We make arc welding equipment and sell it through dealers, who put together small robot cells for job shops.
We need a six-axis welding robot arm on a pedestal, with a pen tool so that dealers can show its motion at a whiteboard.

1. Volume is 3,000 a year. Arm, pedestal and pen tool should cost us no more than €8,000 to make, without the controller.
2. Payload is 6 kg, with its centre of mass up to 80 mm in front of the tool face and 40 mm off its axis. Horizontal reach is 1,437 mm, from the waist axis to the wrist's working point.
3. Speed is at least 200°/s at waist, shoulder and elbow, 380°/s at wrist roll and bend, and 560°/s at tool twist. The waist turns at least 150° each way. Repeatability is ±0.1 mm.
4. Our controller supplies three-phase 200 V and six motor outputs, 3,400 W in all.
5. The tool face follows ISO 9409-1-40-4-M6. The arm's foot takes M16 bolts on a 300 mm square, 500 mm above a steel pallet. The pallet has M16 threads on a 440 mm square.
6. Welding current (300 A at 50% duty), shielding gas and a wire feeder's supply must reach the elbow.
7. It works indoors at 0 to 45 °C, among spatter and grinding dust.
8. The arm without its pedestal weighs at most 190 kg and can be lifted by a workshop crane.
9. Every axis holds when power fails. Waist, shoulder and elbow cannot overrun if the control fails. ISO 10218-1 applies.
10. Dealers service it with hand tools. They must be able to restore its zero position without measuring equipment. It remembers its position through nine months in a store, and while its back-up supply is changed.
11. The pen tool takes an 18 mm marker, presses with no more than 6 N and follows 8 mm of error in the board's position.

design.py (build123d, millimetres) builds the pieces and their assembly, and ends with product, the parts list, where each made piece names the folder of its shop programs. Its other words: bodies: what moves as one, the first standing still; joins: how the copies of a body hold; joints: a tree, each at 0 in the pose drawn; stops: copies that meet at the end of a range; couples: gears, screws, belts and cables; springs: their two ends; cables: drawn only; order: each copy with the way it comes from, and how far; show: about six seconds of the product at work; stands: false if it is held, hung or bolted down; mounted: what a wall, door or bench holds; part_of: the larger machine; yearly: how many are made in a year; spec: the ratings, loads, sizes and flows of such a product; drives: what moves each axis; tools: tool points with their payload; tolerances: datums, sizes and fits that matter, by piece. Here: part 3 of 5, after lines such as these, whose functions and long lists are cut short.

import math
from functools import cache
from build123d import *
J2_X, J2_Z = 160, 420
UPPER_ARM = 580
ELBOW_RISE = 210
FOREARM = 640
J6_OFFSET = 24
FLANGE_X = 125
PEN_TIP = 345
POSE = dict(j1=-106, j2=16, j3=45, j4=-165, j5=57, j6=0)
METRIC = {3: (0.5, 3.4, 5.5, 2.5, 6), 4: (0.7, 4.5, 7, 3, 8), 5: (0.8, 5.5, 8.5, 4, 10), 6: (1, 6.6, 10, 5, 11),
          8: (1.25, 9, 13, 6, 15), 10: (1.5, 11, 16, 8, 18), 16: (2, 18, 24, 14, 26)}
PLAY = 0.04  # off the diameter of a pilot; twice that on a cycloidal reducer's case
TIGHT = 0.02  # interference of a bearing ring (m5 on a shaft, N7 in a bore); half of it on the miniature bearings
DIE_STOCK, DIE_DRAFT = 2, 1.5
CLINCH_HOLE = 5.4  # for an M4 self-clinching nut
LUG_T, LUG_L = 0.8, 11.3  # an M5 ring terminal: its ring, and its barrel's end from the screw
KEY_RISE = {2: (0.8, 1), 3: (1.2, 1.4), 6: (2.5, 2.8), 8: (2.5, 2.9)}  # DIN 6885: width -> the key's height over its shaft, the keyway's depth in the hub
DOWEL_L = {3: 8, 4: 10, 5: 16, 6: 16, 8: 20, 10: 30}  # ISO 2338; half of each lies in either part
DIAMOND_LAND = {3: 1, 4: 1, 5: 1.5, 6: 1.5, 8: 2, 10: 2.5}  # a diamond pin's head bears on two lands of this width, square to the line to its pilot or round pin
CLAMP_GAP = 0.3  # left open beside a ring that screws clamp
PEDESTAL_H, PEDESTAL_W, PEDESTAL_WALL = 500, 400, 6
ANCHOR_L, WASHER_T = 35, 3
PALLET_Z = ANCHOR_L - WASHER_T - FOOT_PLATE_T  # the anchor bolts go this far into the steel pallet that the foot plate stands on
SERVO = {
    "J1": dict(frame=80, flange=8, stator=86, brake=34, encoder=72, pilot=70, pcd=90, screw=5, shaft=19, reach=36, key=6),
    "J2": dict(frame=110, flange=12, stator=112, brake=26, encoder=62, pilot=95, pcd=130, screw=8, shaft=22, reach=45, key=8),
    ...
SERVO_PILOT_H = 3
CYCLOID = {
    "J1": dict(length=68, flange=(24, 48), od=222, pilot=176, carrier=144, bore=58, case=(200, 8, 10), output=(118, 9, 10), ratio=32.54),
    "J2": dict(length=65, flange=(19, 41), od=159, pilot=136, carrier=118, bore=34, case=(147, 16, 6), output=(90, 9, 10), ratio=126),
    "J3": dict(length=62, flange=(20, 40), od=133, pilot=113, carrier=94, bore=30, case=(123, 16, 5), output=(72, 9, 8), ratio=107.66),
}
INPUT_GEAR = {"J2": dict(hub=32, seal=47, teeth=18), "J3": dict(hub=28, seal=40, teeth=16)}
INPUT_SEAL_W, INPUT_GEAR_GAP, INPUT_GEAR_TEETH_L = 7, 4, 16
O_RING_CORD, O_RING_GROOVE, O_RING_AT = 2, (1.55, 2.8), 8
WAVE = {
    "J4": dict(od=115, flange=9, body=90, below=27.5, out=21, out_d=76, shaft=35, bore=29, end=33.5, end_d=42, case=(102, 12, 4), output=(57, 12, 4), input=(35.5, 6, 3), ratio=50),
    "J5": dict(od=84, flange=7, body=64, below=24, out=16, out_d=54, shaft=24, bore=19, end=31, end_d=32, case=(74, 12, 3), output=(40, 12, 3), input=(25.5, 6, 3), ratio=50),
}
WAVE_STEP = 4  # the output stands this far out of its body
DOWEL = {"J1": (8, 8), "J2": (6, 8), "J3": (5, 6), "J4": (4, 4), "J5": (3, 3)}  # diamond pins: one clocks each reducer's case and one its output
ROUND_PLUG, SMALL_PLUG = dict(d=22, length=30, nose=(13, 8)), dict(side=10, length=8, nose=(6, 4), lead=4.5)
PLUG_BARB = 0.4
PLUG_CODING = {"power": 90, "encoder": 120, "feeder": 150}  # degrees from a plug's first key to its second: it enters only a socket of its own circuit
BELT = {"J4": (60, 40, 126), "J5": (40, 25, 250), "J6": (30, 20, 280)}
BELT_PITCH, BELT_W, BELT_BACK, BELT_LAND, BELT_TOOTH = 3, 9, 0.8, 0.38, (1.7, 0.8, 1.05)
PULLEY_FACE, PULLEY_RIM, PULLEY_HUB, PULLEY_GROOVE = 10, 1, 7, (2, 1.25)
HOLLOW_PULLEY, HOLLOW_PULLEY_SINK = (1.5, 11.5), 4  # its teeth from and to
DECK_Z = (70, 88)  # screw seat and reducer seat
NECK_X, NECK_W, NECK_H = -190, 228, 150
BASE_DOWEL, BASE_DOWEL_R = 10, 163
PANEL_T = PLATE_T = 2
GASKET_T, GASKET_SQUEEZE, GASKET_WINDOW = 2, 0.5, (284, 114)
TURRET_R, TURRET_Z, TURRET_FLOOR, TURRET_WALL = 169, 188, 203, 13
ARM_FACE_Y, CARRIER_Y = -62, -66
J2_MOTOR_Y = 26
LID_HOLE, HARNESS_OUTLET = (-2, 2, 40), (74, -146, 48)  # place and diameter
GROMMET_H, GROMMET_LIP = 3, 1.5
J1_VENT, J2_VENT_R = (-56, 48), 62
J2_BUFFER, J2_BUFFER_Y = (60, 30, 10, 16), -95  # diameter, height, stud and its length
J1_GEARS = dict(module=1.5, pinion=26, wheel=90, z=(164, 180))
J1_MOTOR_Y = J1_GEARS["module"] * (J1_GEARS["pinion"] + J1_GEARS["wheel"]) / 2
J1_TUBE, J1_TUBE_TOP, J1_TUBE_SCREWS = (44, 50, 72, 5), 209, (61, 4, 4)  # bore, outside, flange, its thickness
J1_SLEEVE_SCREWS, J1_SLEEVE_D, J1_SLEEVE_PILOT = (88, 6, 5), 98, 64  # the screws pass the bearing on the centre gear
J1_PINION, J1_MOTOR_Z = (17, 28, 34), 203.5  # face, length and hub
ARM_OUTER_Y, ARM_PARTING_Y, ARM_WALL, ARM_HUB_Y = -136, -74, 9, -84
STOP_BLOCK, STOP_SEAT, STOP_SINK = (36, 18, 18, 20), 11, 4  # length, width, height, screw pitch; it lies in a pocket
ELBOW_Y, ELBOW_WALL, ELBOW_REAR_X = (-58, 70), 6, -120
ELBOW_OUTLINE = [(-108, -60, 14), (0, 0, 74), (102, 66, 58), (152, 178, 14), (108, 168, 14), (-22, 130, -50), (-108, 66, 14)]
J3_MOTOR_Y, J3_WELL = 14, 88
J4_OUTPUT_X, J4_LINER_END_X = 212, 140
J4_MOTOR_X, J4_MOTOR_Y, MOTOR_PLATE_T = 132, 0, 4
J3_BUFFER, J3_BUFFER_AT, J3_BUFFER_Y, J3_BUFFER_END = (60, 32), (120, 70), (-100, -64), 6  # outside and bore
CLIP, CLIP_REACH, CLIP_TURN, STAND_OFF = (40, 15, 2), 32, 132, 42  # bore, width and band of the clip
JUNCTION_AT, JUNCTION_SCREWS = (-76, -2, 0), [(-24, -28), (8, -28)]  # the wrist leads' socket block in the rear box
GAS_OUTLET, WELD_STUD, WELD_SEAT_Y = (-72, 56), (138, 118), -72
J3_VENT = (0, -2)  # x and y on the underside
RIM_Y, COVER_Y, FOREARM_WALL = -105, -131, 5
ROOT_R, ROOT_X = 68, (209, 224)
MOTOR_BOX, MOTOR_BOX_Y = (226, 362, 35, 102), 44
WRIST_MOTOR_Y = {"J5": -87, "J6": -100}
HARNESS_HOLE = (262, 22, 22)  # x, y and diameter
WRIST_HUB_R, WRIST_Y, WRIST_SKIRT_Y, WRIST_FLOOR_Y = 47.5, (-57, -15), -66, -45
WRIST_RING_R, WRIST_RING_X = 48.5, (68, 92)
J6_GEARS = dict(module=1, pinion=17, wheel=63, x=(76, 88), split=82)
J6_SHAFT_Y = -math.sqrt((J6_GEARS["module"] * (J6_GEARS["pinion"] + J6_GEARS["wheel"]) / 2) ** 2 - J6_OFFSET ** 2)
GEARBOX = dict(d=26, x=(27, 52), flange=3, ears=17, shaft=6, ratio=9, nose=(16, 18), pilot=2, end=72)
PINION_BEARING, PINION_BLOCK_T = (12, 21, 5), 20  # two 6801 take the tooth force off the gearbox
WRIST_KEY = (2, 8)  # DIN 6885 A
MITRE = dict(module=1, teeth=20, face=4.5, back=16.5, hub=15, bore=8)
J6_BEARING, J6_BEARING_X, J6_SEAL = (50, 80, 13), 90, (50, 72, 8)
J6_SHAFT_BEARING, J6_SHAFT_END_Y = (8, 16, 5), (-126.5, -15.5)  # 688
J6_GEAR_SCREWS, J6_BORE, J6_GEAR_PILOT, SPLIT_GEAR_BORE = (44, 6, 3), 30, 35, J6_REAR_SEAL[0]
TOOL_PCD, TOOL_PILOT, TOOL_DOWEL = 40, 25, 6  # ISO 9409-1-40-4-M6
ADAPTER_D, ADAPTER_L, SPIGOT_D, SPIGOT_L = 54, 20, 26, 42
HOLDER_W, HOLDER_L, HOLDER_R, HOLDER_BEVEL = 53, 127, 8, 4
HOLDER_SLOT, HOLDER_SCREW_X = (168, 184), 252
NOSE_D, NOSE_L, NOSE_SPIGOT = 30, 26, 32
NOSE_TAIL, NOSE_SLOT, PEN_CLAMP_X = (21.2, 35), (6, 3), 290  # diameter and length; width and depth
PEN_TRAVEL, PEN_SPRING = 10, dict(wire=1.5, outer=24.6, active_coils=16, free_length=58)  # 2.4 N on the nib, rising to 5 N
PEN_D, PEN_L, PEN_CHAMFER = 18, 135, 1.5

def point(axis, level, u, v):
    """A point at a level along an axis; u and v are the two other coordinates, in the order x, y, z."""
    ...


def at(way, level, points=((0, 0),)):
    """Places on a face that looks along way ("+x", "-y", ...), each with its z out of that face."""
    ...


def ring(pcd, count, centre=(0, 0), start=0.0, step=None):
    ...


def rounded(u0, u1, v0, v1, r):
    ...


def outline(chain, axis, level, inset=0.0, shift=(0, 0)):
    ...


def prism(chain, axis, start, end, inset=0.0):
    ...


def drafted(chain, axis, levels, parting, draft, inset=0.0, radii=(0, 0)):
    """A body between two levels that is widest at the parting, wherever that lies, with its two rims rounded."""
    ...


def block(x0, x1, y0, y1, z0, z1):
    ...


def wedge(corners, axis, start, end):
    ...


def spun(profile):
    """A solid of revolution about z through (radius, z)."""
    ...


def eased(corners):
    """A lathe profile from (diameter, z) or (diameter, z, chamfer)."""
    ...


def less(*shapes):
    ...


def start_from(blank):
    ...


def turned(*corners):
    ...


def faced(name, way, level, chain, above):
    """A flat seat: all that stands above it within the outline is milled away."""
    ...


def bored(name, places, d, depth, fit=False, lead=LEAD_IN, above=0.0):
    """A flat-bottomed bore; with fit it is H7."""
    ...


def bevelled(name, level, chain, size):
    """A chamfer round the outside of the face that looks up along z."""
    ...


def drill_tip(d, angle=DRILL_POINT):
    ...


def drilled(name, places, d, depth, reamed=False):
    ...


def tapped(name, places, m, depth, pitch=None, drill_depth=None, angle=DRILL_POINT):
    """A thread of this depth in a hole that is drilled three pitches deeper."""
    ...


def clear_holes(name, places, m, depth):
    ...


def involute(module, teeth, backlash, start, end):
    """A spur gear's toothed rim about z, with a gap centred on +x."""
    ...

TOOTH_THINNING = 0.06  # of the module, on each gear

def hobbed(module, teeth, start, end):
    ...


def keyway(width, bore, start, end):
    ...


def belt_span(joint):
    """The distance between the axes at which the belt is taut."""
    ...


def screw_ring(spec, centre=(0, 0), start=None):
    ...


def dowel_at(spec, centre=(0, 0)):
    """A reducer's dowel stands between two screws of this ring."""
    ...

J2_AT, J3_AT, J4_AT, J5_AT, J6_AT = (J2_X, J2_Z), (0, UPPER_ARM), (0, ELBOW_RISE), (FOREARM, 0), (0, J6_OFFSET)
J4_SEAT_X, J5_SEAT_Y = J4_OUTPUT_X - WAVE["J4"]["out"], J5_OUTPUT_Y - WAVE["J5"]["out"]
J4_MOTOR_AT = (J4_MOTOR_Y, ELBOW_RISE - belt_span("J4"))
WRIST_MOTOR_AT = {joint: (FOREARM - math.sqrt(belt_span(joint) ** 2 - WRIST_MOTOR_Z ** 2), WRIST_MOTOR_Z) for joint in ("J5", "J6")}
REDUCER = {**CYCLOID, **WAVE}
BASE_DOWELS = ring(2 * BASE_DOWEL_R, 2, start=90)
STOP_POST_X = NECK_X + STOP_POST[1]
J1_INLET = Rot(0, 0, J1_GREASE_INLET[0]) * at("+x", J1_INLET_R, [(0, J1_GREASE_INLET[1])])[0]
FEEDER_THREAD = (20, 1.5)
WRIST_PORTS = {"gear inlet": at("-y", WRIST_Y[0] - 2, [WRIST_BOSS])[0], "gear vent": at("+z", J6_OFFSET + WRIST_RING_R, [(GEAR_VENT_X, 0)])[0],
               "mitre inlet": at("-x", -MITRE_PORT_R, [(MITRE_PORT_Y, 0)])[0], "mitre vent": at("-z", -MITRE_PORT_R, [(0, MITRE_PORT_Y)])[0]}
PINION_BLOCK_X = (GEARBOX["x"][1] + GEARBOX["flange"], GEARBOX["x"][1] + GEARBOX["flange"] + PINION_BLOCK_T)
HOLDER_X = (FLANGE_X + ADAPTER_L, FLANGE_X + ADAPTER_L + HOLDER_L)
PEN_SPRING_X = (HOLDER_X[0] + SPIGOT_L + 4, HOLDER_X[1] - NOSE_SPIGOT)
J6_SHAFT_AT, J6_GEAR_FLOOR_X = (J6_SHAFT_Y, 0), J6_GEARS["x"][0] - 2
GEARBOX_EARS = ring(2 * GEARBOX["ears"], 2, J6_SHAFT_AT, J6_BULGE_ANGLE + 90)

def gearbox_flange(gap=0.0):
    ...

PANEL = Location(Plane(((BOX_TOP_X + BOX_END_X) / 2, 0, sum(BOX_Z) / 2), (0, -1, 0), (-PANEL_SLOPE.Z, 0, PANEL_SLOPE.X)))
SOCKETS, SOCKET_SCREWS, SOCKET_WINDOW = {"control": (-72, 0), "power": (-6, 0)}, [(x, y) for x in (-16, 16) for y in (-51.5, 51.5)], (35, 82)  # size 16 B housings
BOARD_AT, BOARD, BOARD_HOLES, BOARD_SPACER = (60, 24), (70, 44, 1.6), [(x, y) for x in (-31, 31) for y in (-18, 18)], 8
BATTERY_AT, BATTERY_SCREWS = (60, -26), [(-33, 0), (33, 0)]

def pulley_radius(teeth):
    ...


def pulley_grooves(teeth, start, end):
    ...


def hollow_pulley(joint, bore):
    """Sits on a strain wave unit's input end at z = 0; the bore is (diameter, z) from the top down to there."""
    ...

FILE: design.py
def make_j5_pulley():
    (_, seat, width), top = J6_SHAFT_BEARING, HOLLOW_PULLEY[1]
    return hollow_pulley("J5", [(seat - TIGHT / 2, top, 0.3), (seat - TIGHT / 2, top - width), (13, top - width), (13, 0)])


def make_j4_liner():
    d, length = WAVE["J4"]["bore"] - 2, ROOT_X[1] - J4_LINER_END_X
    barb = J4_OUTPUT_X + 2 - J4_LINER_END_X
    with BuildPart() as liner:  # tight in the forearm's root, with a barb that springs out behind it
        turned((d - 4, 0, 0.8), (d - 0.4, 0, 0.5), (d - 0.4, barb - 3), (d + 0.8, barb - 0.4), (d + 0.8, barb), (d + 0.08, barb), (d + 0.08, length),
               (d + 6, length), (d + 6, length + 3, 1), (d - 4, length + 3, 1.5))
    return liner.part


def mitre_front():
    """From a mitre gear's apex to its small face."""
    r = MITRE["module"] * MITRE["teeth"] / 2
    return round((1 - MITRE["face"] / r / math.sqrt(2)) * (r + 1.6 * MITRE["module"] / math.sqrt(2)), 1)


CIRCLIP_T = 0.8
J6_SHAFT_L = J6_SHAFT_END_Y[1] - J6_SHAFT_END_Y[0]
J6_SHAFT_KEYS = (0.8 + WRIST_KEY[1] / 2, J6_SHAFT_L - 2 - WRIST_KEY[1] / 2)  # their middles, from the mitre gear's end


def key_outline(middle, gap=0.0):
    width, length = WRIST_KEY
    return [(0, middle + side * (length - width) / 2, width / 2 + gap) for side in (-1, 1)]


def make_j6_shaft():
    d, groove, deep = J6_SHAFT_BEARING[0], J6_SHAFT_END_Y[1] - WRIST_FLOOR_Y, WRIST_KEY[0] - KEY_RISE[WRIST_KEY[0]][0]
    with BuildPart() as shaft:  # DIN 471 groove for 8 mm
        turned((0, 0), (d, 0, 0.5), (d, groove - 0.9), (d - 0.4, groove - 0.9), (d - 0.4, groove), (d, groove), (d, J6_SHAFT_L, 0.5), (0, J6_SHAFT_L))
        for middle in J6_SHAFT_KEYS:
            faced("keyway", "+x", d / 2 - deep, key_outline(middle), deep + 1)
    return shaft.part


def make_mitre_spacer():
    """It sets the shaft's mitre gear at its mounting distance."""
    bore, length = J6_SHAFT_BEARING[0] + 0.1, J6_SHAFT_Y + mitre_front() - WRIST_FLOOR_Y - CIRCLIP_T
    with BuildPart() as spacer:
        turned((bore, 0, 0.2), (10.5, 0, 0.2), (10.5, length, 0.2), (bore, length, 0.2))
    return spacer.part

def make_j6_pinion():
    module, teeth, (low, high), bore = J6_GEARS["module"], J6_GEARS["pinion"], J6_GEARS["x"], GEARBOX["shaft"]
    tip, hub, rear, shoulder = module * (teeth + 2), PINION_BEARING[0] + TIGHT / 2, PINION_BLOCK_X[0] + GEARBOX["pilot"] + 0.5, PINION_BLOCK_X[1]
    with BuildPart() as pinion:
        turned((bore, rear, 0.3), (hub, rear, 0.5), (hub, shoulder), (14, shoulder), (14, low), (tip, low, 0.3), (tip, high, 0.3), (bore, high, 0.3))
        keyway(WRIST_KEY[0], bore, rear, high)
        hobbed(module, teeth, low, high)
    return pinion.part


def make_j6_gear():
    """The front half of the wheel, which drives the flange one way."""
    module, teeth, high, split, ring_x = J6_GEARS["module"], J6_GEARS["wheel"], J6_GEARS["x"][1], J6_GEARS["split"], J6_BEARING_X
    tip, rear, seat = module * (teeth + 2), WRIST_RING_X[0] + 1, SPLIT_GEAR_BORE - PLAY
    with BuildPart() as gear:
        turned((J6_BORE, rear, 1), (seat, rear, 0.8), (seat, split), (tip, split, 0.3), (tip, high, 0.3), (56, high), (56, ring_x, 0.3),
               (J6_GEAR_PILOT - PLAY, ring_x), (J6_GEAR_PILOT - PLAY, ring_x + 3, 0.5), (J6_BORE, ring_x + 3, 0.3))
        clear_holes("flange screws", at("-z", split, screw_ring(J6_GEAR_SCREWS)), 3, ring_x - split)
        hobbed(module, teeth, split, high)
    return gear.part


def make_j6_split_gear():
    """The rear half, which drives it the other way: it is turned against the pinion's free flank before the screws are tightened."""
    module, teeth, low, high = J6_GEARS["module"], J6_GEARS["wheel"], J6_GEARS["x"][0], J6_GEARS["split"]
    tip, holes = module * (teeth + 2), at("-z", low, screw_ring(J6_GEAR_SCREWS))
    with BuildPart() as gear:
        turned((SPLIT_GEAR_BORE, low, 0.3), (tip, low, 0.3), (tip, high, 0.3), (SPLIT_GEAR_BORE, high, 0.3))
        clear_holes("flange screws", holes, 3, high - low)
        bored("screw heads", holes, METRIC[3][4], 3)
        hobbed(module, teeth, low, high)
    return gear.part


def make_tool_flange():
    d, rear, shoulder = J6_BEARING[0], J6_BEARING_X + CLAMP_GAP, J6_BEARING_X + J6_BEARING[2]
    with BuildPart() as flange:  # face to ISO 9409-1-40-4-M6
        turned((J6_GEAR_PILOT, rear, 0.5), (d, rear, 0.5), (d, shoulder), (56, shoulder, 0.3), (56, shoulder + 3, 0.3), (d, shoulder + 3), (d, FLANGE_X, 1),
               (TOOL_PILOT, FLANGE_X, 0.5), (TOOL_PILOT, FLANGE_X - 12), (J6_BORE, FLANGE_X - 16), (J6_BORE, rear + 3.5), (J6_GEAR_PILOT, rear + 3.5))
        tapped("gear screws", at("-z", rear, screw_ring(J6_GEAR_SCREWS)), 3, 9.5)
        tapped("tool screws", at("+z", FLANGE_X, ring(TOOL_PCD, 4, start=45)), 6, 9)
        drilled("tool dowel", at("+z", FLANGE_X, ring(TOOL_PCD, 1)), TOOL_DOWEL, 7, reamed=True)
    return flange.part


def make_tool_adapter():
    front = FLANGE_X + ADAPTER_L
    with BuildPart() as adapter:  # mates with ISO 9409-1-40-4-M6
        turned((0, FLANGE_X - 4), (TOOL_PILOT - PLAY, FLANGE_X - 4, 0.5), (TOOL_PILOT - PLAY, FLANGE_X), (ADAPTER_D, FLANGE_X, 0.5), (ADAPTER_D, front, 0.5), (SPIGOT_D - PLAY, front),
               (SPIGOT_D - PLAY, PEN_SPRING_X[0], 0.5), (0, PEN_SPRING_X[0]))
        holes = at("-z", FLANGE_X, ring(TOOL_PCD, 4, start=45))
        clear_holes("flange screws", holes, 6, ADAPTER_L)
        drilled("dowel", at("-z", FLANGE_X, ring(TOOL_PCD, 1)), TOOL_DOWEL + 0.1, 7)
        bored("screw heads", at("+z", front, ring(TOOL_PCD, 4, start=45)), METRIC[6][4], 7)
        tapped("holder screws", at("-y", -SPIGOT_D / 2, [(0, z) for z in HOLDER_SLOT]), 5, 11)
    return adapter.part


def holder_profile():
    with BuildPart() as profile:
        with BuildSketch(Plane.XY.offset(FLANGE_X + ADAPTER_L)):
            RectangleRounded(HOLDER_W, HOLDER_W, HOLDER_R)
            Circle(SPIGOT_D / 2 - 0.4, mode=Mode.SUBTRACT)
        extrude(amount=HOLDER_L)
    return profile.part


def make_pen_holder():
    (rear, front), half, blank = HOLDER_X, HOLDER_W / 2, holder_profile()
    with BuildPart() as holder:
        start_from(blank)
        bevelled("front edge", front, rounded(-half, half, -half, half, HOLDER_R), HOLDER_BEVEL)
        bored("adapter's seat", at("-z", rear), SPIGOT_D, SPIGOT_L + 6, fit=True)
        bored("nose's guide", at("+z", front), NOSE_D, NOSE_SPIGOT + PEN_TRAVEL, fit=True)
        faced("screw recess", "-y", -half + 5.5, [(0, z, 6) for z in HOLDER_SLOT], 5.5)
        clear_holes("adapter screws", at("-y", -half + 5.5, [(0, z) for z in HOLDER_SLOT]), 5, 10)
        tapped("pen stop screw", at("-y", -half, [(0, HOLDER_SCREW_X)]), 5, 14, drill_depth=16)
    return holder.part


def make_pen_nose():
    """It slides in the holder against the spring; the marker bottoms in it."""
    d, (tail, tail_l), (width, deep), rear, front = NOSE_D - 0.15, NOSE_TAIL, NOSE_SLOT, PEN_SPRING_X[1], HOLDER_X[1] + NOSE_L
    bore, slot = PEN_D + 0.25, HOLDER_SCREW_X + (width - 5) / 2
    with BuildPart() as nose:
        turned((0, rear - tail_l), (tail, rear - tail_l, 1), (tail, rear), (d, rear, 0.5), (d, front, 2), (0, front))
        drilled("marker's seat", at("+z", front), bore, front - PEN_TIP + PEN_L - drill_tip(bore) + drill_tip(PEN_D - 2 * PEN_CHAMFER))
        faced("stop screw's slot", "-y", deep - NOSE_D / 2, [(0, z, width / 2) for z in (slot, slot + PEN_TRAVEL)], deep + 1)
        tapped("pen clamp screw", at("+y", NOSE_D / 2, [(0, PEN_CLAMP_X)]), 4, 8, drill_depth=10)
    return nose.part


def make_pen_spring():
    outer = PEN_SPRING["outer"]
    return make_ring(outer - 2 * PEN_SPRING["wire"], outer, PEN_SPRING_X[1] - PEN_SPRING_X[0])


# ================================================================ bought parts
def hex_socket(across, top, depth):
    return Solid.extrude(Face(Wire.make_polygon([(x, y, top) for x, y in ring(across / math.cos(math.pi / 6), 6)])), (0, 0, -depth))


def disc(d, start, end):
    return prism([(0, 0, d / 2)], "z", start, end)


def bought(body, *hollows):
    with BuildPart() as part:
        add(body)
        if hollows:
            less(*hollows)
    return part.part


def revolved(*corners):
    return spun(eased(corners))


def holes_at(places, d, depth):
    return [place * disc(d, -depth, 0) for place in places]


@cache
def make_screw(m, length):
    head, key = METRIC[m][2:4]
    return bought(revolved((0, -length), (m, -length, min(0.12 * m, 0.6)), (m, 0), (head, 0), (head, m, 0.08 * m), (0, m)), hex_socket(key, m, 0.55 * m))


@cache
def make_set_screw(m, length, key):
    return bought(revolved((0, -length), (m, -length, min(0.12 * m, 0.6)), (m, 0), (0, 0)), hex_socket(key, 0, min(0.52 * m, length / 2)))


def make_anchor_bolt():
    return bought([revolved((0, -ANCHOR_L), (16, -ANCHOR_L, 0.6), (16, 0), (0, 0)), hex_socket(24, 10, 10) & revolved((0, 0), (28, 0), (28, 10, 2), (0, 10))])


@cache
def make_dowel(d):
    length, lead = DOWEL_L[d], 0.1 * d
    return bought(revolved((0, 0), (d, 0, lead), (d, length, lead), (0, length)))


@cache
def make_diamond_pin(d, shank, press, sunk, proud):
    """Its shank is round and is pressed in below z = 0; its head is a sliding fit, and bears along y only."""
    head, land = d - PLAY / 2, DIAMOND_LAND[d] / 2
    y = math.sqrt((head / 2) ** 2 - land ** 2)
    flank = y * math.tan(math.radians(30))
    body = revolved((0, -sunk), (shank + press, -sunk, 0.1 * shank), (shank + press, 0), (head, 0), (head, proud, 0.1 * d), (0, proud))
    return bought(body, *[wedge([(side * u, v) for u, v in ((land + flank, 0), (land, y), (land, d), (d, d), (d, -d), (land, -d), (land, -y))], "z", 0, proud) for side in (-1, 1)])


def dowel_seat(spec, d, way, level):
    """The sliding hole for a dowel in a reducer."""
    return holes_at(at(way, level, dowel_at(spec)), d + PLAY / 2, DOWEL_L[d] / 2 + 1)


def key_on(shaft, width, start, end, hub=False):
    return block(0, shaft / 2 + KEY_RISE[width][hub], -width / 2, width / 2, start, end)


def make_key():
    return bought(prism(key_outline(0), "x", 0, WRIST_KEY[0]))


def make_ring(bore, outside, width):
    return bought(disc(outside, 0, width), disc(bore, 0, width))


def make_bearing_ring(size, outer):
    bore, outside, width = size
    wall = (outside - bore) * 0.16
    return make_ring(outside - 2 * wall * 2.05, outside, width) if outer else make_ring(bore, bore + 2 * wall, width)


def make_seal(shaft, outside, width):
    r, h = shaft / 2, (outside - shaft) / 2
    case = [(0.93, 0), (1, 0.1), (1, 0.9), (0.93, 1), (0.76, 1), (0.72, 0.95), (0.72, 0.28)]
    lip = [(0.3, 0.28), (0.25, 0.42), (0.4, 0.6), (0.4, 0.8), (0.3, 0.95), (0.23, 0.95), (0, 0.72), (0.2, 0.28), (0, 0.1), (0, 0.04), (0.22, 0)]
    return bought(spun([(r + a * h, b * width) for a, b in case] + [(r + a * width, b * width) for a, b in lip]))


def o_ring_bore(joint):
    return round(CYCLOID[joint]["pilot"] - 2 * O_RING_GROOVE[0])


def make_o_ring(bore):
    return bought(Solid.make_torus((bore + O_RING_CORD) / 2, O_RING_CORD / 2))


def make_clinch_nut():
    return bought([disc(7.9, 0, 2), disc(CLINCH_HOLE, -0.9, 0)], disc(4, -0.9, 2))


def make_earth_lug():  # DIN 46234 5-2.5
    return bought([disc(9.5, 0, LUG_T), block(0, 7.1, -1.7, 1.7, 0, LUG_T), prism([(0, 2, 2)], "x", 6.5, LUG_L)], disc(5.3, 0, LUG_T), prism([(0, 2, 1.2)], "x", 6.5, LUG_L))


def make_cycloid_case(joint):
    r = CYCLOID[joint]
    (low, seat), groove = r["flange"], r["flange"][1] + O_RING_AT
    pilot, floor, half = r["pilot"] - 2 * PLAY, o_ring_bore(joint), O_RING_GROOVE[1] / 2
    inner, race = r["carrier"] + 0.2, r["carrier"] + 6.2
    body = revolved((inner, 6), (pilot, 6, 1), (pilot, low), (r["od"], low, 1), (r["od"], seat, 0.5), (pilot, seat), (pilot, groove - half), (floor, groove - half), (floor, groove + half),
                    (pilot, groove + half), (pilot, r["length"] - 2, 1), (inner, r["length"] - 2), (inner, r["length"] - 13.9), (race, r["length"] - 13.9), (race, 15.9), (inner, 15.9))
    return bought(body, *holes_at(at("+z", seat, screw_ring(r["case"])), METRIC[r["case"][2]][1], seat - low), *dowel_seat(r["case"], DOWEL[joint][0], "+z", seat))


def make_cycloid_carrier(joint):
    r = CYCLOID[joint]
    d, race, top = r["carrier"] - PLAY, r["carrier"] + 6, r["length"]
    body = revolved((r["bore"], 0, 1), (d, 0, 0.5), (d, 16), (race, 16), (race, top - 14), (d, top - 14), (d, top, 1), (r["bore"], top))
    return bought(body, *holes_at(at("-z", 0, screw_ring(r["output"])), r["output"][2], 2.2 * r["output"][2]), *dowel_seat(r["output"], DOWEL[joint][1], "-z", 0))


def make_j1_sleeve():
    top, bore, d = J1_GEARS["z"][0] - DECK_Z[1], J1_TUBE[1] + 3, CYCLOID["J1"]["bore"] - 0.2
    under = CYCLOID["J1"]["length"] + 0.1
    body = revolved((bore, 30), (d, 30), (d, under), (J1_SLEEVE_D, under), (J1_SLEEVE_D, top), (J1_SLEEVE_PILOT - PLAY, top), (J1_SLEEVE_PILOT - PLAY, top + 2.5, 0.5), (bore, top + 2.5))
    return bought(body, *holes_at(at("+z", top, screw_ring(J1_SLEEVE_SCREWS)), J1_SLEEVE_SCREWS[2], top - under))


def input_gear_levels(joint):
    """The hub's top and the motor shaft's end, from the reducer's output face."""
    face = {"J2": J2_MOTOR_Y, "J3": J3_MOTOR_Y}[joint] - CARRIER_Y
    return face - INPUT_GEAR_GAP, face - SERVO[joint]["reach"]


def make_input_gear(joint):
    gear, servo, (top, end) = INPUT_GEAR[joint], SERVO[joint], input_gear_levels(joint)
    low = end - 8 - INPUT_GEAR_TEETH_L
    body = [revolved((0, end - 8), (gear["hub"], end - 8, 1), (gear["hub"], top, 1.5), (0, top)), involute(1.25, gear["teeth"], 0.05, low, end - 8)]
    return bought(body, disc(servo["shaft"], end, top), key_on(servo["shaft"], servo["key"], end, top, hub=True), disc(6.6, low, end), disc(11, low, end - 12))


def make_wave_housing(joint):
    w = WAVE[joint]
    top, body = w["out"] - WAVE_STEP, w["body"] - PLAY
    shell = revolved((w["shaft"] + 0.2, -w["below"]), (body, -w["below"], 0.8), (body, 0), (w["od"], 0), (w["od"], w["flange"], 0.3), (body, w["flange"]), (body, top, 0.8),
                     (w["out_d"] + 0.2, top), (w["out_d"] + 0.2, 6.1), (w["out_d"] + 4.2, 6.1), (w["out_d"] + 4.2, 1.9), (w["shaft"] + 0.2, 1.9))
    return bought(shell, *holes_at(at("+z", w["flange"], screw_ring(w["case"])), METRIC[w["case"][2]][1], w["flange"]), *dowel_seat(w["case"], DOWEL[joint][0], "-z", 0))


def make_wave_output(joint):
    w = WAVE[joint]
    d = w["out_d"] - PLAY
    body = revolved((w["shaft"] + 0.2, 2), (d + 4, 2), (d + 4, 6), (d, 6), (d, w["out"], 0.5), (w["shaft"] + 0.2, w["out"]))
    return bought(body, *holes_at(at("+z", w["out"], screw_ring(w["output"])), w["output"][2], 2.5 * w["output"][2]), *dowel_seat(w["output"], DOWEL[joint][1], "+z", w["out"]))


def make_wave_input(joint):
    w = WAVE[joint]
    body = revolved((w["bore"], -w["end"]), (w["end_d"] - PLAY, -w["end"], 0.3), (w["end_d"] - PLAY, -w["below"] - 0.1), (w["shaft"], -w["below"] - 0.1), (w["shaft"], w["out"] + 1, 0.5), (w["bore"], w["out"] + 1))
    return bought(body, *holes_at(at("-z", -w["end"], screw_ring(w["input"])), w["input"][2], 5.5))


def servo_levels(joint):
    s = SERVO[joint]
    return s["stator"], s["stator"] + s["brake"], s["stator"] + s["brake"] + s["encoder"]


def make_servo_stator(joint):
    s = SERVO[joint]
    half, (_, hole, head, *_) = s["frame"] / 2, METRIC[s["screw"]]
    rib = s["pcd"] / 2 - head / 2 - 0.8
    with BuildPart() as stator:
        add([prism(rounded(-half, half, -half, half, half / 7), "z", 0, s["flange"]), disc(s["pilot"] - PLAY, -SERVO_PILOT_H, 0)])
        with BuildSketch(Plane.XY.offset(s["flange"])):
            Rectangle(s["frame"], s["frame"])
            Rectangle(2 * rib, 2 * rib, rotation=45, mode=Mode.INTERSECT)
        extrude(amount=s["stator"] - s["flange"])
        less(*[Rot(0, 0, turn) * block(half - half / 40, half + 1, -half / 5, half / 5, s["flange"] + 4, s["stator"] - 8) for turn in (0, 90, 180, 270)])
        less(*holes_at(at("+z", s["flange"], ring(s["pcd"], 4, start=45)), hole, s["flange"]))
        less(disc(s["shaft"] + 0.1, -SERVO_PILOT_H, s["stator"]), disc(half + 1, s["flange"] + 5.9, s["stator"] - 7.9))
    return stator.part


def make_servo_brake(joint):
    s, (low, high, _) = SERVO[joint], servo_levels(joint)
    return bought(revolved((s["shaft"] + 0.1, low), (s["frame"] * 0.94, low), (s["frame"] * 0.94, high, 1.5), (s["shaft"] + 0.1, high)), disc(s["frame"] * 0.7 + 1, high - 12.1, high - 7.9))


def plug_nose(plug, circuit, gap=0.0):
    """A plug's nose with its two keys and its latch ring, below z = 0; with a gap, the socket for it."""
    (d, depth), barb = plug["nose"], 2 * PLUG_BARB
    return [revolved((0, -depth - gap), (d - 1 + gap, -depth - gap), (d + barb + gap, 1 - depth), (d + barb + gap, 1.5 - depth), (d + gap, 1.5 - depth), (d + gap, 0), (0, 0)),
            *[Rot(0, 0, turn) * block(0, d / 2 + 0.8 + gap, -0.8 - gap, 0.8 + gap, 2 - depth, 0) for turn in (0, PLUG_CODING[circuit])]]


def plug_sockets(sockets, circuits=("power", "encoder")):
    return [place * hollow for (plug, place), circuit in zip(sockets, circuits) for hollow in plug_nose(plug, circuit, 0.05)]


def make_round_plug(circuit):
    d, length = ROUND_PLUG["d"], ROUND_PLUG["length"]
    return bought([*plug_nose(ROUND_PLUG, circuit), revolved((0, 0), (d, 0, 0.8), (d, 10, 0.8), (d - 3, 10), (d - 3, length - 8), (15, length), (0, length))])


def make_small_plug(circuit):
    """Its lead leaves along +x."""
    half = SMALL_PLUG["side"] / 2
    return bought([*plug_nose(SMALL_PLUG, circuit), prism(rounded(-half, half, -half, half, 1.5), "z", 0, SMALL_PLUG["length"])])


def terminal_box(joint):
    """The box on the encoder's +x side: how far it reaches, half its width, and its length along the motor."""
    s, (_, low, high) = SERVO[joint], servo_levels(joint)
    return {"J1": 46, "J2": 92, "J3": 58}.get(joint, s["frame"] / 2), max(s["frame"] / 6, 13), (low + 3, high - 4)


def motor_sockets(joint):
    """A motor's power socket and its encoder socket, each as its plug and its place."""
    on_face = lambda p, lead, out: Location(Plane(p, lead, out))
    pair = SMALL_PLUG["side"] / 2 + 0.3
    if joint not in SERVO:
        top = servo_levels("Wrist")[2]
        return [(SMALL_PLUG, Rot(0, 0, {"J5": 0, "J6": -90}[joint]) * Pos(0, side * pair, top)) for side in (1, -1)]
    reach, half, (low, high) = terminal_box(joint)
    return {"J1": [(ROUND_PLUG, on_face((reach, 0, high - 16), (0, 0, -1), (1, 0, 0))), (SMALL_PLUG, on_face((reach, -5, low + 14), (0, 0, -1), (1, 0, 0)))],
            "J2": [(ROUND_PLUG, on_face((reach - 20, half, high - 16), (0, 0, -1), (0, 1, 0))), (SMALL_PLUG, on_face((reach - 20, half, low + 12), (0, 0, -1), (0, 1, 0)))],
            "J3": [(ROUND_PLUG, on_face((reach - 13, -half, (low + high) / 2), (0, 0, -1), (0, -1, 0))), (SMALL_PLUG, on_face((reach - 9, 0, low), (0, -1, 0), (0, 0, -1)))],
            "J4": [(SMALL_PLUG, on_face((reach, side * pair, (low + high) / 2), (0, 0, -1), (1, 0, 0))) for side in (1, -1)]}[joint]


def make_servo_encoder(joint):
    kind = joint if joint in SERVO else "Wrist"
    s, (_, low, high) = SERVO[kind], servo_levels(kind)
    side = s["frame"] * {"J2": 0.44}.get(joint, 0.39)
    chain = rounded(-side, side, -side, side, 9) if joint == "J1" else [(0, 0, side)]
    with BuildPart() as encoder:
        add(drafted(chain, "z", (low, high), low, 1, radii=(0, s["frame"] / 12)))
        if joint in SERVO:
            reach, half, span = terminal_box(joint)
            add(prism(rounded(0, reach, -half, half, 3), "z", *span))
        if joint == "J1":  # ribs
            add([prism([(x, y, 1.5) for x in (-side - 1, 5 - side)], "z", low + 6, high - 10) for y in (-14, 0, 14)])
        if joint == "J3":  # boss over the shaft's end
            add(revolved((0, high - 1), (26, high - 1), (24, high + 3, 1), (0, high + 3)))
        less(disc(s["frame"] * 0.4 + 2, low + 2, low + 8), disc(s["shaft"] + 0.1, low, low + 3), *plug_sockets(motor_sockets(joint)))
    return encoder.part


def make_servo_rotor(joint):
    s, (stator, brake, _) = SERVO[joint], servo_levels(joint)
    parts = [revolved((0, -s["reach"]), (s["shaft"], -s["reach"], 0.5), (s["shaft"], brake + 6), (0, brake + 6)), disc(s["frame"] / 2, s["flange"] + 6, stator - 8),
             disc(s["frame"] * 0.7, brake - 12, brake - 8), disc(s["frame"] * 0.4, brake + 4, brake + 6), key_on(s["shaft"], s["key"], 2 - s["reach"], -8)]
    if "shoulder" in s:
        parts.append(disc(s["shaft"] + 2, -s["shoulder"], -SERVO_PILOT_H - 0.1))
    return bought(parts, *([disc(6, -s["reach"], 16 - s["reach"])] if joint in INPUT_GEAR else []))


def pulley_screw(hub):
    """Where a small pulley's set screw starts, and its length."""
    return Plane((0, 4 + 4, -PULLEY_FACE / 2 - PULLEY_RIM - PULLEY_HUB / 2 if hub else 0), (1, 0, 0), (0, 1, 0)).location, 4


def make_pulley(teeth, hub=True, turn=0):
    """Its keyway lies on +x, and its first groove turn degrees from there."""
    r, half = pulley_radius(teeth), PULLEY_FACE / 2
    rim = half + PULLEY_RIM
    boss = disc(16.4, -rim - PULLEY_HUB, -rim) if hub else disc(11, -rim - 2, -rim)
    with BuildPart() as pulley:
        add(disc(2 * r, -half, half))
        less(*[Rot(0, 0, turn) * groove for groove in pulley_grooves(teeth, -half, half)])
        add([disc(2 * r + 4, -rim, -half), disc(2 * r + 4, half, rim), boss])
        less(disc(8, -20, 20), key_on(8, SERVO["Wrist"]["key"] if hub else WRIST_KEY[0], -20, 20, hub=True), pulley_screw(hub)[0] * disc(4, -5, 20))
    return pulley.part


def belt_layout(joint):
    """Pitch radii, the lean of the runs, and the turn of each pulley at which its grooves meet the belt's teeth."""
    (large, small, _), span = BELT[joint], belt_span(joint)
    r1, r2 = large * BELT_PITCH / math.tau, small * BELT_PITCH / math.tau
    lean = math.asin((r1 - r2) / span)
    return r1, r2, lean, math.degrees(math.pi / 2 - lean), math.degrees(math.pi / 2 - lean + span * math.cos(lean) / r2)


def make_belt(joint):
    (r1, r2, lean, *_), span, (foot, tip, depth) = belt_layout(joint), belt_span(joint), BELT_TOOTH
    run, wrap = span * math.cos(lean), r2 * (math.pi - 2 * lean)

    def along(s, h):
        s %= BELT[joint][2] * BELT_PITCH
        x, r, t, slide = ((0, r1, math.pi / 2 - lean, s) if s < run else (span, r2, math.pi / 2 - lean - (s - run) / r2, 0) if s < run + wrap
                          else (span, r2, lean - math.pi / 2, s - run - wrap) if s < 2 * run + wrap else (0, r1, lean - math.pi / 2 - (s - 2 * run - wrap) / r1, 0))
        return x + (r + h) * math.cos(t) + slide * math.sin(t), (r + h) * math.sin(t) - slide * math.cos(t)

    tooth = [(-foot / 2, -BELT_LAND), (-tip / 2, -BELT_LAND - depth), (tip / 2, -BELT_LAND - depth), (foot / 2, -BELT_LAND)]
    inside = [along(k * BELT_PITCH + s, h) for k in range(BELT[joint][2]) for s, h in tooth]
    back = outline([(0, 0, r1 + BELT_BACK), (span, 0, r2 + BELT_BACK)], "z", -BELT_W / 2)
    return bought(Solid.extrude(Face(back, [Wire.make_polygon([(x, y, -BELT_W / 2) for x, y in inside])]), (0, 0, BELT_W)))


MITRE_SCREW = Plane((0, 4 + 3, MITRE["back"] - 2.6), (1, 0, 0), (0, 1, 0)).location


def make_mitre_gear():
    """About z, with the pitch cone's apex at the origin and a gap on +x."""
    m, teeth = MITRE["module"], MITRE["teeth"]
    r, lean = m * teeth / 2, math.sqrt(0.5)
    cone, alpha = r / lean, math.radians(20)
    small = 1 - MITRE["face"] / cone
    on_back = lambda h, k=1.0: (k * (r + h * lean), k * (r - h * lean))
    roll = lambda x: math.tan(math.acos(min(cone * math.cos(alpha) / x, 1))) - math.acos(min(cone * math.cos(alpha) / x, 1))
    flank = [(h * m, (cone + h * m) * (math.pi * m / 4 / cone + roll(cone + h * m) - roll(cone)) + 0.06) for h in (-1.25, -0.6, 0, 0.6, 1.3)]
    gap = Solid.make_loft([Wire.make_polygon([(on_back(h, k)[0], k * side * w, on_back(h, k)[1]) for side in (1, -1) for h, w in flank[::side]]) for k in (small - 0.1, 1.1)], ruled=True)
    blank = spun([(MITRE["bore"] / 2, on_back(-1.6 * m, small)[1]), on_back(-1.6 * m, small), on_back(m, small), on_back(m), on_back(-1.8 * m),
                  (MITRE["hub"] / 2, on_back(-1.8 * m)[1]), (MITRE["hub"] / 2, MITRE["back"]), (MITRE["bore"] / 2, MITRE["back"])])
    return bought(blank, *[Rot(0, 0, 360 * k / teeth) * gap for k in range(teeth)], MITRE_SCREW * disc(3, -4, 2), key_on(MITRE["bore"], WRIST_KEY[0], 0, MITRE["back"], hub=True))


def make_gearbox_case():
    (rear, seat), d, (nose, tip), front = GEARBOX["x"], GEARBOX["d"] - PLAY, GEARBOX["nose"], PINION_BLOCK_X[0]
    along = lambda size, start, end: prism([(*J6_SHAFT_AT, size / 2)], "x", start, end)
    body = [along(nose, tip, rear), along(d, rear, seat), prism(gearbox_flange(), "x", seat, front), along(PINION_BEARING[1] - PLAY / 2, front, front + GEARBOX["pilot"])]
    rooms = [along(MITRE["bore"] + 0.1, tip, rear + 6), along(18.2, rear + 5.9, seat - 5.9), along(GEARBOX["shaft"] + 0.1, seat - 6, front + GEARBOX["pilot"])]
    return bought(body, *rooms, *holes_at(at("+x", front, GEARBOX_EARS), METRIC[3][1], GEARBOX["flange"]))


def make_gearbox_input():
    d, rear, back = MITRE["bore"], GEARBOX["x"][0], MITRE["back"]
    return bought([disc(d, 8, rear + 6), key_on(d, WRIST_KEY[0], 8.5, back - 0.5), disc(12, back, GEARBOX["nose"][1] - 0.1), disc(12, rear + 6, rear + 12)])


def make_gearbox_output():
    d, (rear, seat), end = GEARBOX["shaft"], GEARBOX["x"], GEARBOX["end"]
    return bought([disc(18, rear + 12.2, seat - 6), disc(d - PLAY / 2, seat - 6, end), key_on(d, WRIST_KEY[0], end - 12, end - 2)])


def make_circlip():
    return bought(prism([(0, 0.5, 5.3)], "z", 0, CIRCLIP_T), disc(7.6, 0, CIRCLIP_T), block(-0.9, 0.9, -8, 0, 0, CIRCLIP_T))


def make_stop_block():
    length, width, high, pitch = STOP_BLOCK
    body = drafted(rounded(-length / 2, length / 2, -width / 2, width / 2, 3), "z", (0, high), 0, 0, radii=(0, 1.5))
    return bought(body, *holes_at(at("+z", high, ring(pitch, 2)), 5.5, high), *holes_at(at("+z", high, ring(pitch, 2)), 9.5, high - STOP_SEAT))


def make_j2_buffer():
    d, high, m, stud = J2_BUFFER
    return bought(revolved((0, -stud), (m, -stud, 0.6), (m, 0), (d, 0, 0.5), (d, high, 3), (0, high)))


def make_j3_buffer():
    """The boss's end lies at z = 0."""
    (d, bore), low = J3_BUFFER, J3_BUFFER_Y[0] + J3_BUFFER_END - J3_BUFFER_Y[1]
    return bought(revolved((bore, low, 1), (d, low, 2), (d, J3_BUFFER_END, 2), (METRIC[8][1], J3_BUFFER_END), (METRIC[8][1], 0), (bore, 0)))


def make_stand_off():
    return bought([hex_socket(19, STAND_OFF, STAND_OFF), revolved((0, -20), (8, -20, 0.6), (8, 0), (0, 0))], disc(8, STAND_OFF - 16, STAND_OFF))


def make_clip():
    bore, width, band = CLIP
    loop = lambda r: prism([(CLIP_REACH, bore / 2 + band, r)], "y", -width / 2, width / 2)
    return bought([loop(bore / 2 + band), block(-9, CLIP_REACH, -width / 2, width / 2, 0, 2 * band)], loop(bore / 2), disc(METRIC[8][1], 0, 2 * band))


def make_grommet(hole, wall, leads):
    """The wall's outer face lies at z = 0. It opens along a slit for the leads and their plugs, and grips each lead in a hole of its own; the slit is left out"""
    rim, low = hole + 2 * GROMMET_LIP, -wall - GROMMET_H
    body = revolved((0, low), (hole - 1, low), (rim, -wall - 0.5), (rim, -wall), (hole, -wall), (hole, 0), (rim + 2, 0), (rim + 2, GROMMET_H, 1.5), (0, GROMMET_H))
    return bought(body, *[Pos(*p) * disc(LEADS[lead], low, GROMMET_H) for lead, p in leads.items()])


JUNCTION_X = JUNCTION_AT[0] - 13
JUNCTION_SOCKETS = [Pos(JUNCTION_X, JUNCTION_AT[1] + y, JUNCTION_AT[2]) for y in (-20, 4)]


def make_junction():
    x, y, z = JUNCTION_AT
    body = [prism(rounded(x - 26, x, y - 32, y + 32, 4), "z", z - 22, z), block(x - 5, x, y - 28, y + 18, z - 35, z - 22)]
    return bought(body, *plug_sockets([(ROUND_PLUG, place) for place in JUNCTION_SOCKETS]), *holes_at(at("-x", x - 5, JUNCTION_SCREWS), METRIC[4][1], 5))


FEEDER_BACK = at("-z", -ELBOW_WALL - 4)[0]


def make_feeder_socket():
    body = [disc(FEEDER_THREAD[0], -ELBOW_WALL - 4, 0), hex_socket(24, 3, 3), revolved((0, 3), (18, 3), (18, 11, 0.8), (0, 11))]
    return bought(body, disc(14, 5, 11), *plug_sockets([(ROUND_PLUG, FEEDER_BACK)], ["feeder"]))


def make_eye_bolt():  # DIN 580 M10
    return bought([revolved((0, -17), (10, -17, 0.9), (10, 0), (25, 0), (25, 3.6), (6, 8), (0, 8)), Pos(0, 0, 22.5) * Rot(90, 0, 0) * Solid.make_torus(17.5, 5)])


def make_socket():
    x, y = SOCKET_WINDOW[0] / 2 - 0.5, SOCKET_WINDOW[1] / 2 - 1
    body = [prism(rounded(-21.5, 21.5, -56.5, 56.5, 4), "z", 0, 4), prism(rounded(-21.5, 21.5, -46.5, 46.5, 4), "z", 4, 29), prism(rounded(-x, x, -y, y, 2), "z", -16, 0)]
    catches = [prism([(v, 20, 3)], "x", -25, 25) for v in (-30, 30)]
    pins = [Pos(u, v, 0) * disc(2.5, 17, 26) for u in (-9, 0, 9) for v in range(-30, 31, 10)]
    with BuildPart() as socket:
        add(body + catches)
        less(prism(rounded(-17.5, 17.5, -42, 42, 2), "z", 17, 29), *holes_at(at("+z", 4, SOCKET_SCREWS), 4.5, 4))
        add(pins)
    return socket.part


def make_gas_valve():
    body = [hex_socket(19, 30, 30), disc(12, -14, 0), disc(8, 30, 48), disc(8, -22, -14), prism([(0, 15, 3)], "x", -15, 0), block(-17, -14, -4, 4, 10, 42)]
    return bought(body, disc(4, -22, 48))


def make_weld_socket():
    return bought([revolved((0, 0), (36, 0), (36, 6), (30, 6), (30, 24, 2), (0, 24)), disc(24, -16, 0), prism([(0, y, 5.5) for y in (-6.5, 6.5)], "z", -26, -16)], disc(13, 4, 24))


def make_panel_nut(thread, across):
    return bought(hex_socket(across, 4, 4), disc(thread, 0, 4))


def make_gas_elbow():
    body = [disc(10, -8, 0), hex_socket(14, 5, 5), revolved((0, 5), (11, 5), (11, 18, 2), (0, 18)), prism([(0, 12, 3.2)], "x", 0, 38)]
    return bought(body, disc(4, -8, 13), prism([(0, 12, 2)], "x", 0, 38))


def make_weld_terminal():
    return bought([disc(8, -11, 0), hex_socket(22, 8, 8), revolved((0, 8), (20, 8), (16, 18), (0, 18)), prism([(x, 0, 6.5) for x in (-6.5, 6.5)], "z", 18, 30)])


def make_battery():
    body = [drafted(rounded(-28, 28, -16, 16, 5), "z", (0, 18), 0, 0, radii=(0, 4)), prism(rounded(-38, 38, -6, 6, 4), "z", 0, 7)]
    return bought(body, *holes_at(at("-z", 0, BATTERY_SCREWS), 3, 7))


@cache
def make_battery_socket():
    return bought(block(-4, 4, -3, 3, 0, 6), block(-2.5, 2.5, -1, 1, 2, 7))


def make_spacer():
    return bought(hex_socket(5.5, BOARD_SPACER, BOARD_SPACER), disc(3, 0, BOARD_SPACER))


def make_marker():
    return bought(revolved((0, PEN_TIP - PEN_L), (PEN_D, PEN_TIP - PEN_L, PEN_CHAMFER), (PEN_D, PEN_TIP - 22), (11, PEN_TIP - 18), (9, PEN_TIP - 8), (4.5, PEN_TIP - 8), (4, PEN_TIP - 2), (1.5, PEN_TIP), (0, PEN_TIP)))


PALLET = Pos(0, 0, PALLET_Z)
BASE = PALLET * Pos(0, 0, PEDESTAL_H) * Rot(0, 0, -90)
TURRET = BASE * Rot(0, 0, POSE["j1"])
ARM = TURRET * Pos(J2_X, 0, J2_Z) * Rot(0, POSE["j2"], 0)
ELBOW = ARM * Pos(0, 0, UPPER_ARM) * Rot(0, POSE["j3"], 0)
FORE = ELBOW * Pos(0, 0, ELBOW_RISE) * Rot(POSE["j4"], 0, 0)
WRIST = FORE * Pos(FOREARM, 0, 0) * Rot(0, POSE["j5"], 0)
TOOL = WRIST * Pos(0, 0, J6_OFFSET) * Rot(POSE["j6"], 0, 0) * Rot(0, 90, 0)  # z along J6
FRAME = {"base": BASE, "turret": TURRET, "upper arm": ARM, "elbow": ELBOW, "forearm": FORE, "wrist": WRIST, "flange": TOOL}


def on(frame, way, level, points=((0, 0),)):
    return [frame * place for place in at(way, level, points)]


def one(frame, way, level, centre=(0, 0), turn=0):
    return on(frame, way, level, [centre])[0] * Rot(0, 0, turn)


def spot(frame, *p):
    return [round(v, 4) for v in (frame * Pos(*p)).position]


def heading(frame, *p):
    return [round(v, 6) for v in ((frame * Pos(*p)).position - frame.position).normalized()]

def belt_frame(frame, way, level, driven, motor):
    """On the driven pulley's axis in the belt's middle plane, x toward the motor."""
    origin = point(way[1], level, *driven)
    return frame * Location(Plane(origin, point(way[1], level, *motor) - origin, at(way, 0)[0].z_axis.direction))


PANEL_PLACE = BASE * PANEL * Pos(0, 0, GASKET_T - GASKET_SQUEEZE)
PANEL_OUT, PANEL_IN = PANEL_PLACE * Pos(0, 0, PANEL_T), PANEL_PLACE * Rot(0, 180, 0)
BOARD_PLACE = PANEL_IN * Pos(-BOARD_AT[0], BOARD_AT[1], BOARD_SPACER)
BATTERY_PLACE = PANEL_IN * Pos(-BATTERY_AT[0], BATTERY_AT[1], 0)
CASE = {"J1": TURRET * Pos(0, 0, DECK_Z[1]), "J2": one(TURRET, "+y", CARRIER_Y, J2_AT), "J3": one(ELBOW, "+y", CARRIER_Y),
        "J4": one(ELBOW, "+x", J4_SEAT_X, J4_AT), "J5": one(FORE, "+y", J5_SEAT_Y, J5_AT)}
OUTPUT = {"J1": BASE * Pos(0, 0, DECK_Z[1]), "J2": one(ARM, "+y", CARRIER_Y), "J3": one(ARM, "+y", CARRIER_Y, J3_AT),
          "J4": one(FORE, "+x", J4_SEAT_X), "J5": one(WRIST, "+y", J5_SEAT_Y)}
MOTOR = {"J1": one(TURRET, "+z", J1_MOTOR_Z, (0, J1_MOTOR_Y), -90), "J2": one(TURRET, "+y", J2_MOTOR_Y, J2_AT, 90), "J3": one(ELBOW, "+y", J3_MOTOR_Y, turn=90),
         "J4": one(ELBOW, "-x", J4_MOTOR_X, J4_MOTOR_AT), "J5": one(FORE, "+y", WRIST_MOTOR_Y["J5"], WRIST_MOTOR_AT["J5"], 180), "J6": one(FORE, "+y", WRIST_MOTOR_Y["J6"], WRIST_MOTOR_AT["J6"], 180)}
KIND = {joint: joint if joint in SERVO else "Wrist" for joint in MOTOR}
BELT_MID = sum(HOLLOW_PULLEY) / 2
BELTS = {"J4": belt_frame(ELBOW, "+x", J4_SEAT_X - WAVE["J4"]["end"] - BELT_MID, J4_AT, J4_MOTOR_AT),
         "J5": belt_frame(FORE, "-y", J5_SEAT_Y - WAVE["J5"]["end"] - BELT_MID, J5_AT, WRIST_MOTOR_AT["J5"]),
         "J6": belt_frame(FORE, "-y", J6_SHAFT_END_Y[0] + PULLEY_FACE / 2 + PULLEY_RIM, J5_AT, WRIST_MOTOR_AT["J6"])}
DRIVEN = {joint: place * Rot(0, 0, belt_layout(joint)[3]) for joint, place in BELTS.items()}
DRIVER = {joint: place * Pos(belt_span(joint), 0, 0) * Rot(0, 0, belt_layout(joint)[4]) for joint, place in BELTS.items()}
ROTOR = {joint: place * Pos(0, 0, (place.inverse() * MOTOR[joint]).position.Z) * Rot(180, 0, 0) for joint, place in DRIVER.items()}
J6_SHAFT = one(WRIST, "-y", J6_SHAFT_END_Y[1])
SHAFT_PULLEY = J6_SHAFT * Pos(0, 0, J6_SHAFT_L - PULLEY_FACE / 2 - PULLEY_RIM)
SHAFT_PULLEY_TURN = SHAFT_PULLEY.x_axis.direction.get_signed_angle(DRIVEN["J6"].x_axis.direction, SHAFT_PULLEY.z_axis.direction)
SHAFT_KEYS = [J6_SHAFT * Pos(J6_SHAFT_BEARING[0] / 2 + KEY_RISE[WRIST_KEY[0]][0] - WRIST_KEY[0], 0, middle) for middle in J6_SHAFT_KEYS]
PULLEY = {"J4": DRIVEN["J4"] * Rot(180, 0, 0) * Pos(0, 0, -BELT_MID), "J5": DRIVEN["J5"] * Pos(0, 0, -BELT_MID)}
WAVE_INPUT = {joint: place * Rot(180, 0, 0) * Pos(0, 0, WAVE[joint]["end"]) for joint, place in PULLEY.items()}
CENTRE_GEAR = TURRET * Pos(0, 0, J1_GEARS["z"][0]) * Rot(0, 0, 90)
J1_PINION_PLACE = one(TURRET, "+z", J1_GEARS["z"][0] - 0.5, (0, J1_MOTOR_Y), -90 + 180 / J1_GEARS["pinion"])
J6_MESH = math.degrees(math.atan2(J6_SHAFT_Y, J6_OFFSET))  # from the flange's x to the pinion
J6_LASH = 0.01  # is left between the wheel's two halves and the pinion, at the tightest place of a turn: 1 arcmin
J6_TAKE_UP = math.degrees(2 * (2 * TOOTH_THINNING - J6_LASH / J6_GEARS["module"]))  # on a gear of one tooth
J6_PINION_TURN = J6_MESH + 180 + (J6_MESH * J6_GEARS["wheel"] + 180 + J6_TAKE_UP / 2) / J6_GEARS["pinion"]
SPLIT_GEAR = TOOL * Rot(0, 0, -J6_TAKE_UP / J6_GEARS["wheel"])
J6_LINE = WRIST * Pos(0, J6_SHAFT_Y, 0) * Rot(0, 90, 0)
J6_PINION_PLACE = J6_LINE * Rot(0, 0, J6_PINION_TURN)
MITRES = [one(WRIST, "+y", J6_SHAFT_Y), J6_LINE * Rot(0, 0, 180 / MITRE["teeth"])]
PINION_BEARINGS = [J6_LINE * Pos(0, 0, x) for x in (PINION_BLOCK_X[0] + GEARBOX["pilot"] + 0.5, PINION_BLOCK_X[1] - PINION_BEARING[2])]
J6_SHAFT_BEARINGS = [one(WRIST, "-y", WRIST_FLOOR_Y), PULLEY["J5"] * Pos(0, 0, HOLLOW_PULLEY[1] - J6_SHAFT_BEARING[2])]
STOP_POST_PLACE = one(BASE, "-x", STOP_POST_X, (0, NECK_H))
J3_BUFFER_PLACE = one(ELBOW, "-y", J3_BUFFER_Y[0] + J3_BUFFER_END, J3_BUFFER_AT)
STAND_OFF_PLACE = one(ELBOW, "-y", J3_BUFFER_Y[0], J3_BUFFER_AT)
CLIP_PLACE = one(ELBOW, "-y", J3_BUFFER_Y[0] - STAND_OFF, J3_BUFFER_AT, CLIP_TURN)
SCREW_RINGS = {"J2": one(ARM, "-y", ARM_HUB_Y), "J3": one(ARM, "-y", ARM_HUB_Y, J3_AT), "J4": one(FORE, "+x", ROOT_X[1]), "J5": one(WRIST, "+y", WRIST_FLOOR_Y)}
WELD_TERMINAL = one(ELBOW, "-y", WELD_SEAT_Y, WELD_STUD, CLIP_TURN - 90)
# Dowels: the body that carries them, the piece that they are pressed into, diameter, places
LINKS = {"J1": ("turret", "base"), "J2": ("turret", "upper arm"), "J3": ("elbow", "upper arm"), "J4": ("elbow", "forearm"), "J5": ("forearm", "wrist")}
CASTING = {"base": "Base", "turret": "Turret", "upper arm": "Upper arm", "elbow": "Elbow housing", "forearm": "Forearm", "wrist": "Wrist body"}
DOWELS = {"Pedestal dowel": ("base", "Top plate", BASE_DOWEL, on(BASE, "+z", 0, BASE_DOWELS[:1])),
          "Pedestal diamond pin": ("base", "Top plate", BASE_DOWEL, [one(BASE, "+z", 0, BASE_DOWELS[1], 90)])}
UPRIGHT, INVERTED = Rot(0, 0, 0), Rot(180, 0, 0)
DIAMOND_PINS = {}  # those of the reducers, and the turn that puts each head into its reducer
for joint, (on_case, on_output) in LINKS.items():
    DIAMOND_PINS[f"{joint} case dowel"], DIAMOND_PINS[f"{joint} output dowel"] = (INVERTED, UPRIGHT) if joint in CYCLOID else (UPRIGHT, INVERTED)
    seat, face = (CYCLOID[joint]["flange"][1], 0) if joint in CYCLOID else (0, WAVE[joint]["out"])
    DOWELS[f"{joint} case dowel"] = (on_case, CASTING[on_case], DOWEL[joint][0], on(CASE[joint], "+z", seat, dowel_at(REDUCER[joint]["case"])))
    DOWELS[f"{joint} output dowel"] = (on_output, CASTING[on_output], DOWEL[joint][1], on(OUTPUT[joint], "+z", face, dowel_at(REDUCER[joint]["output"])))
MOTOR_PLATE = {"J4": one(ELBOW, "+x", J4_MOTOR_X, J4_MOTOR_AT), **{joint: one(FORE, "-y", y, WRIST_MOTOR_AT[joint]) for joint, y in WRIST_MOTOR_Y.items()}}
GREASE_PLUGS = {"J2 inlet": one(ARM, "-y", ARM_HUB_Y), "J3 inlet": one(ARM, "-y", ARM_HUB_Y, J3_AT), **{name: WRIST * port for name, port in WRIST_PORTS.items()},
                "J1 inlet": BASE * J1_INLET, "J1 vent": one(TURRET, "+z", TURRET_FLOOR, J1_VENT),
                "J2 vent": one(TURRET, "+y", J2_MOTOR_Y, (J2_X, J2_Z + J2_VENT_R)), "J3 vent": one(ELBOW, "-z", -ELBOW_OUTLINE[1][2], J3_VENT)}
MOTOR_BOX_FLOOR = MOTOR_BOX[2] + 0.3 + (HARNESS_HOLE[1] - RIM_Y + DIE_STOCK) * math.tan(math.radians(DIE_DRAFT))
# Each lead's diameter and its lane in the harness, as it lies in the J1 tube with J1 at zero
HARNESS = {"J1 power": (10, -7, 13), "J1 encoder": (4.5, -14.5, 9), "J2 power": (10, 3.5, 14.5), "J2 encoder": (4.5, 11.5, 12.5), "J3 power": (8.5, -2.5, 1), "J3 encoder": (4.5, 3, -3.5),
           "J4 power": (5, -1.5, -6.5), "J4 encoder": (4.5, 0.5, -11.5), "J5 power": (5, -7, -4.5), "J5 encoder": (4.5, -8.5, -10), "J6 power": (5, -4.5, -14), "J6 encoder": (4.5, -13.5, -11),
           "feeder": (7.5, -14, -4), "gas": (6, -10.5, 2.5), "earth": (3.5, -16.5, 3), "weld 1": (12, 13.5, 2.5), "weld 2": (12, 9.5, -9.5)}
LEADS, LANES = {lead: d for lead, (d, *_) in HARNESS.items()}, {lead: tuple(p) for lead, (_, *p) in HARNESS.items()}


def motor_leads(*joints):
    return [f"{joint} {kind}" for joint in joints for kind in ("power", "encoder")]


def lanes_of(leads, middle=(0, 0), inward=False):
    return {lead: (LANES[lead][0] - middle[0], (LANES[lead][1] - middle[1]) * (-1 if inward else 1)) for lead in leads}


WRIST_LEADS, ELBOW_MIDDLE = motor_leads("J5", "J6"), (-6, -5)
ELBOW_LEADS = [*motor_leads("J3", "J4"), *WRIST_LEADS, "feeder", "gas"]
WRIST_LANES = dict(zip(WRIST_LEADS, [(-2.9, -2.9), (2.9, -2.9), (-2.9, 2.9), (2.9, 2.9)]))
OUTLET_TURN = math.degrees(math.atan2(HARNESS_OUTLET[0], -HARNESS_OUTLET[1]))
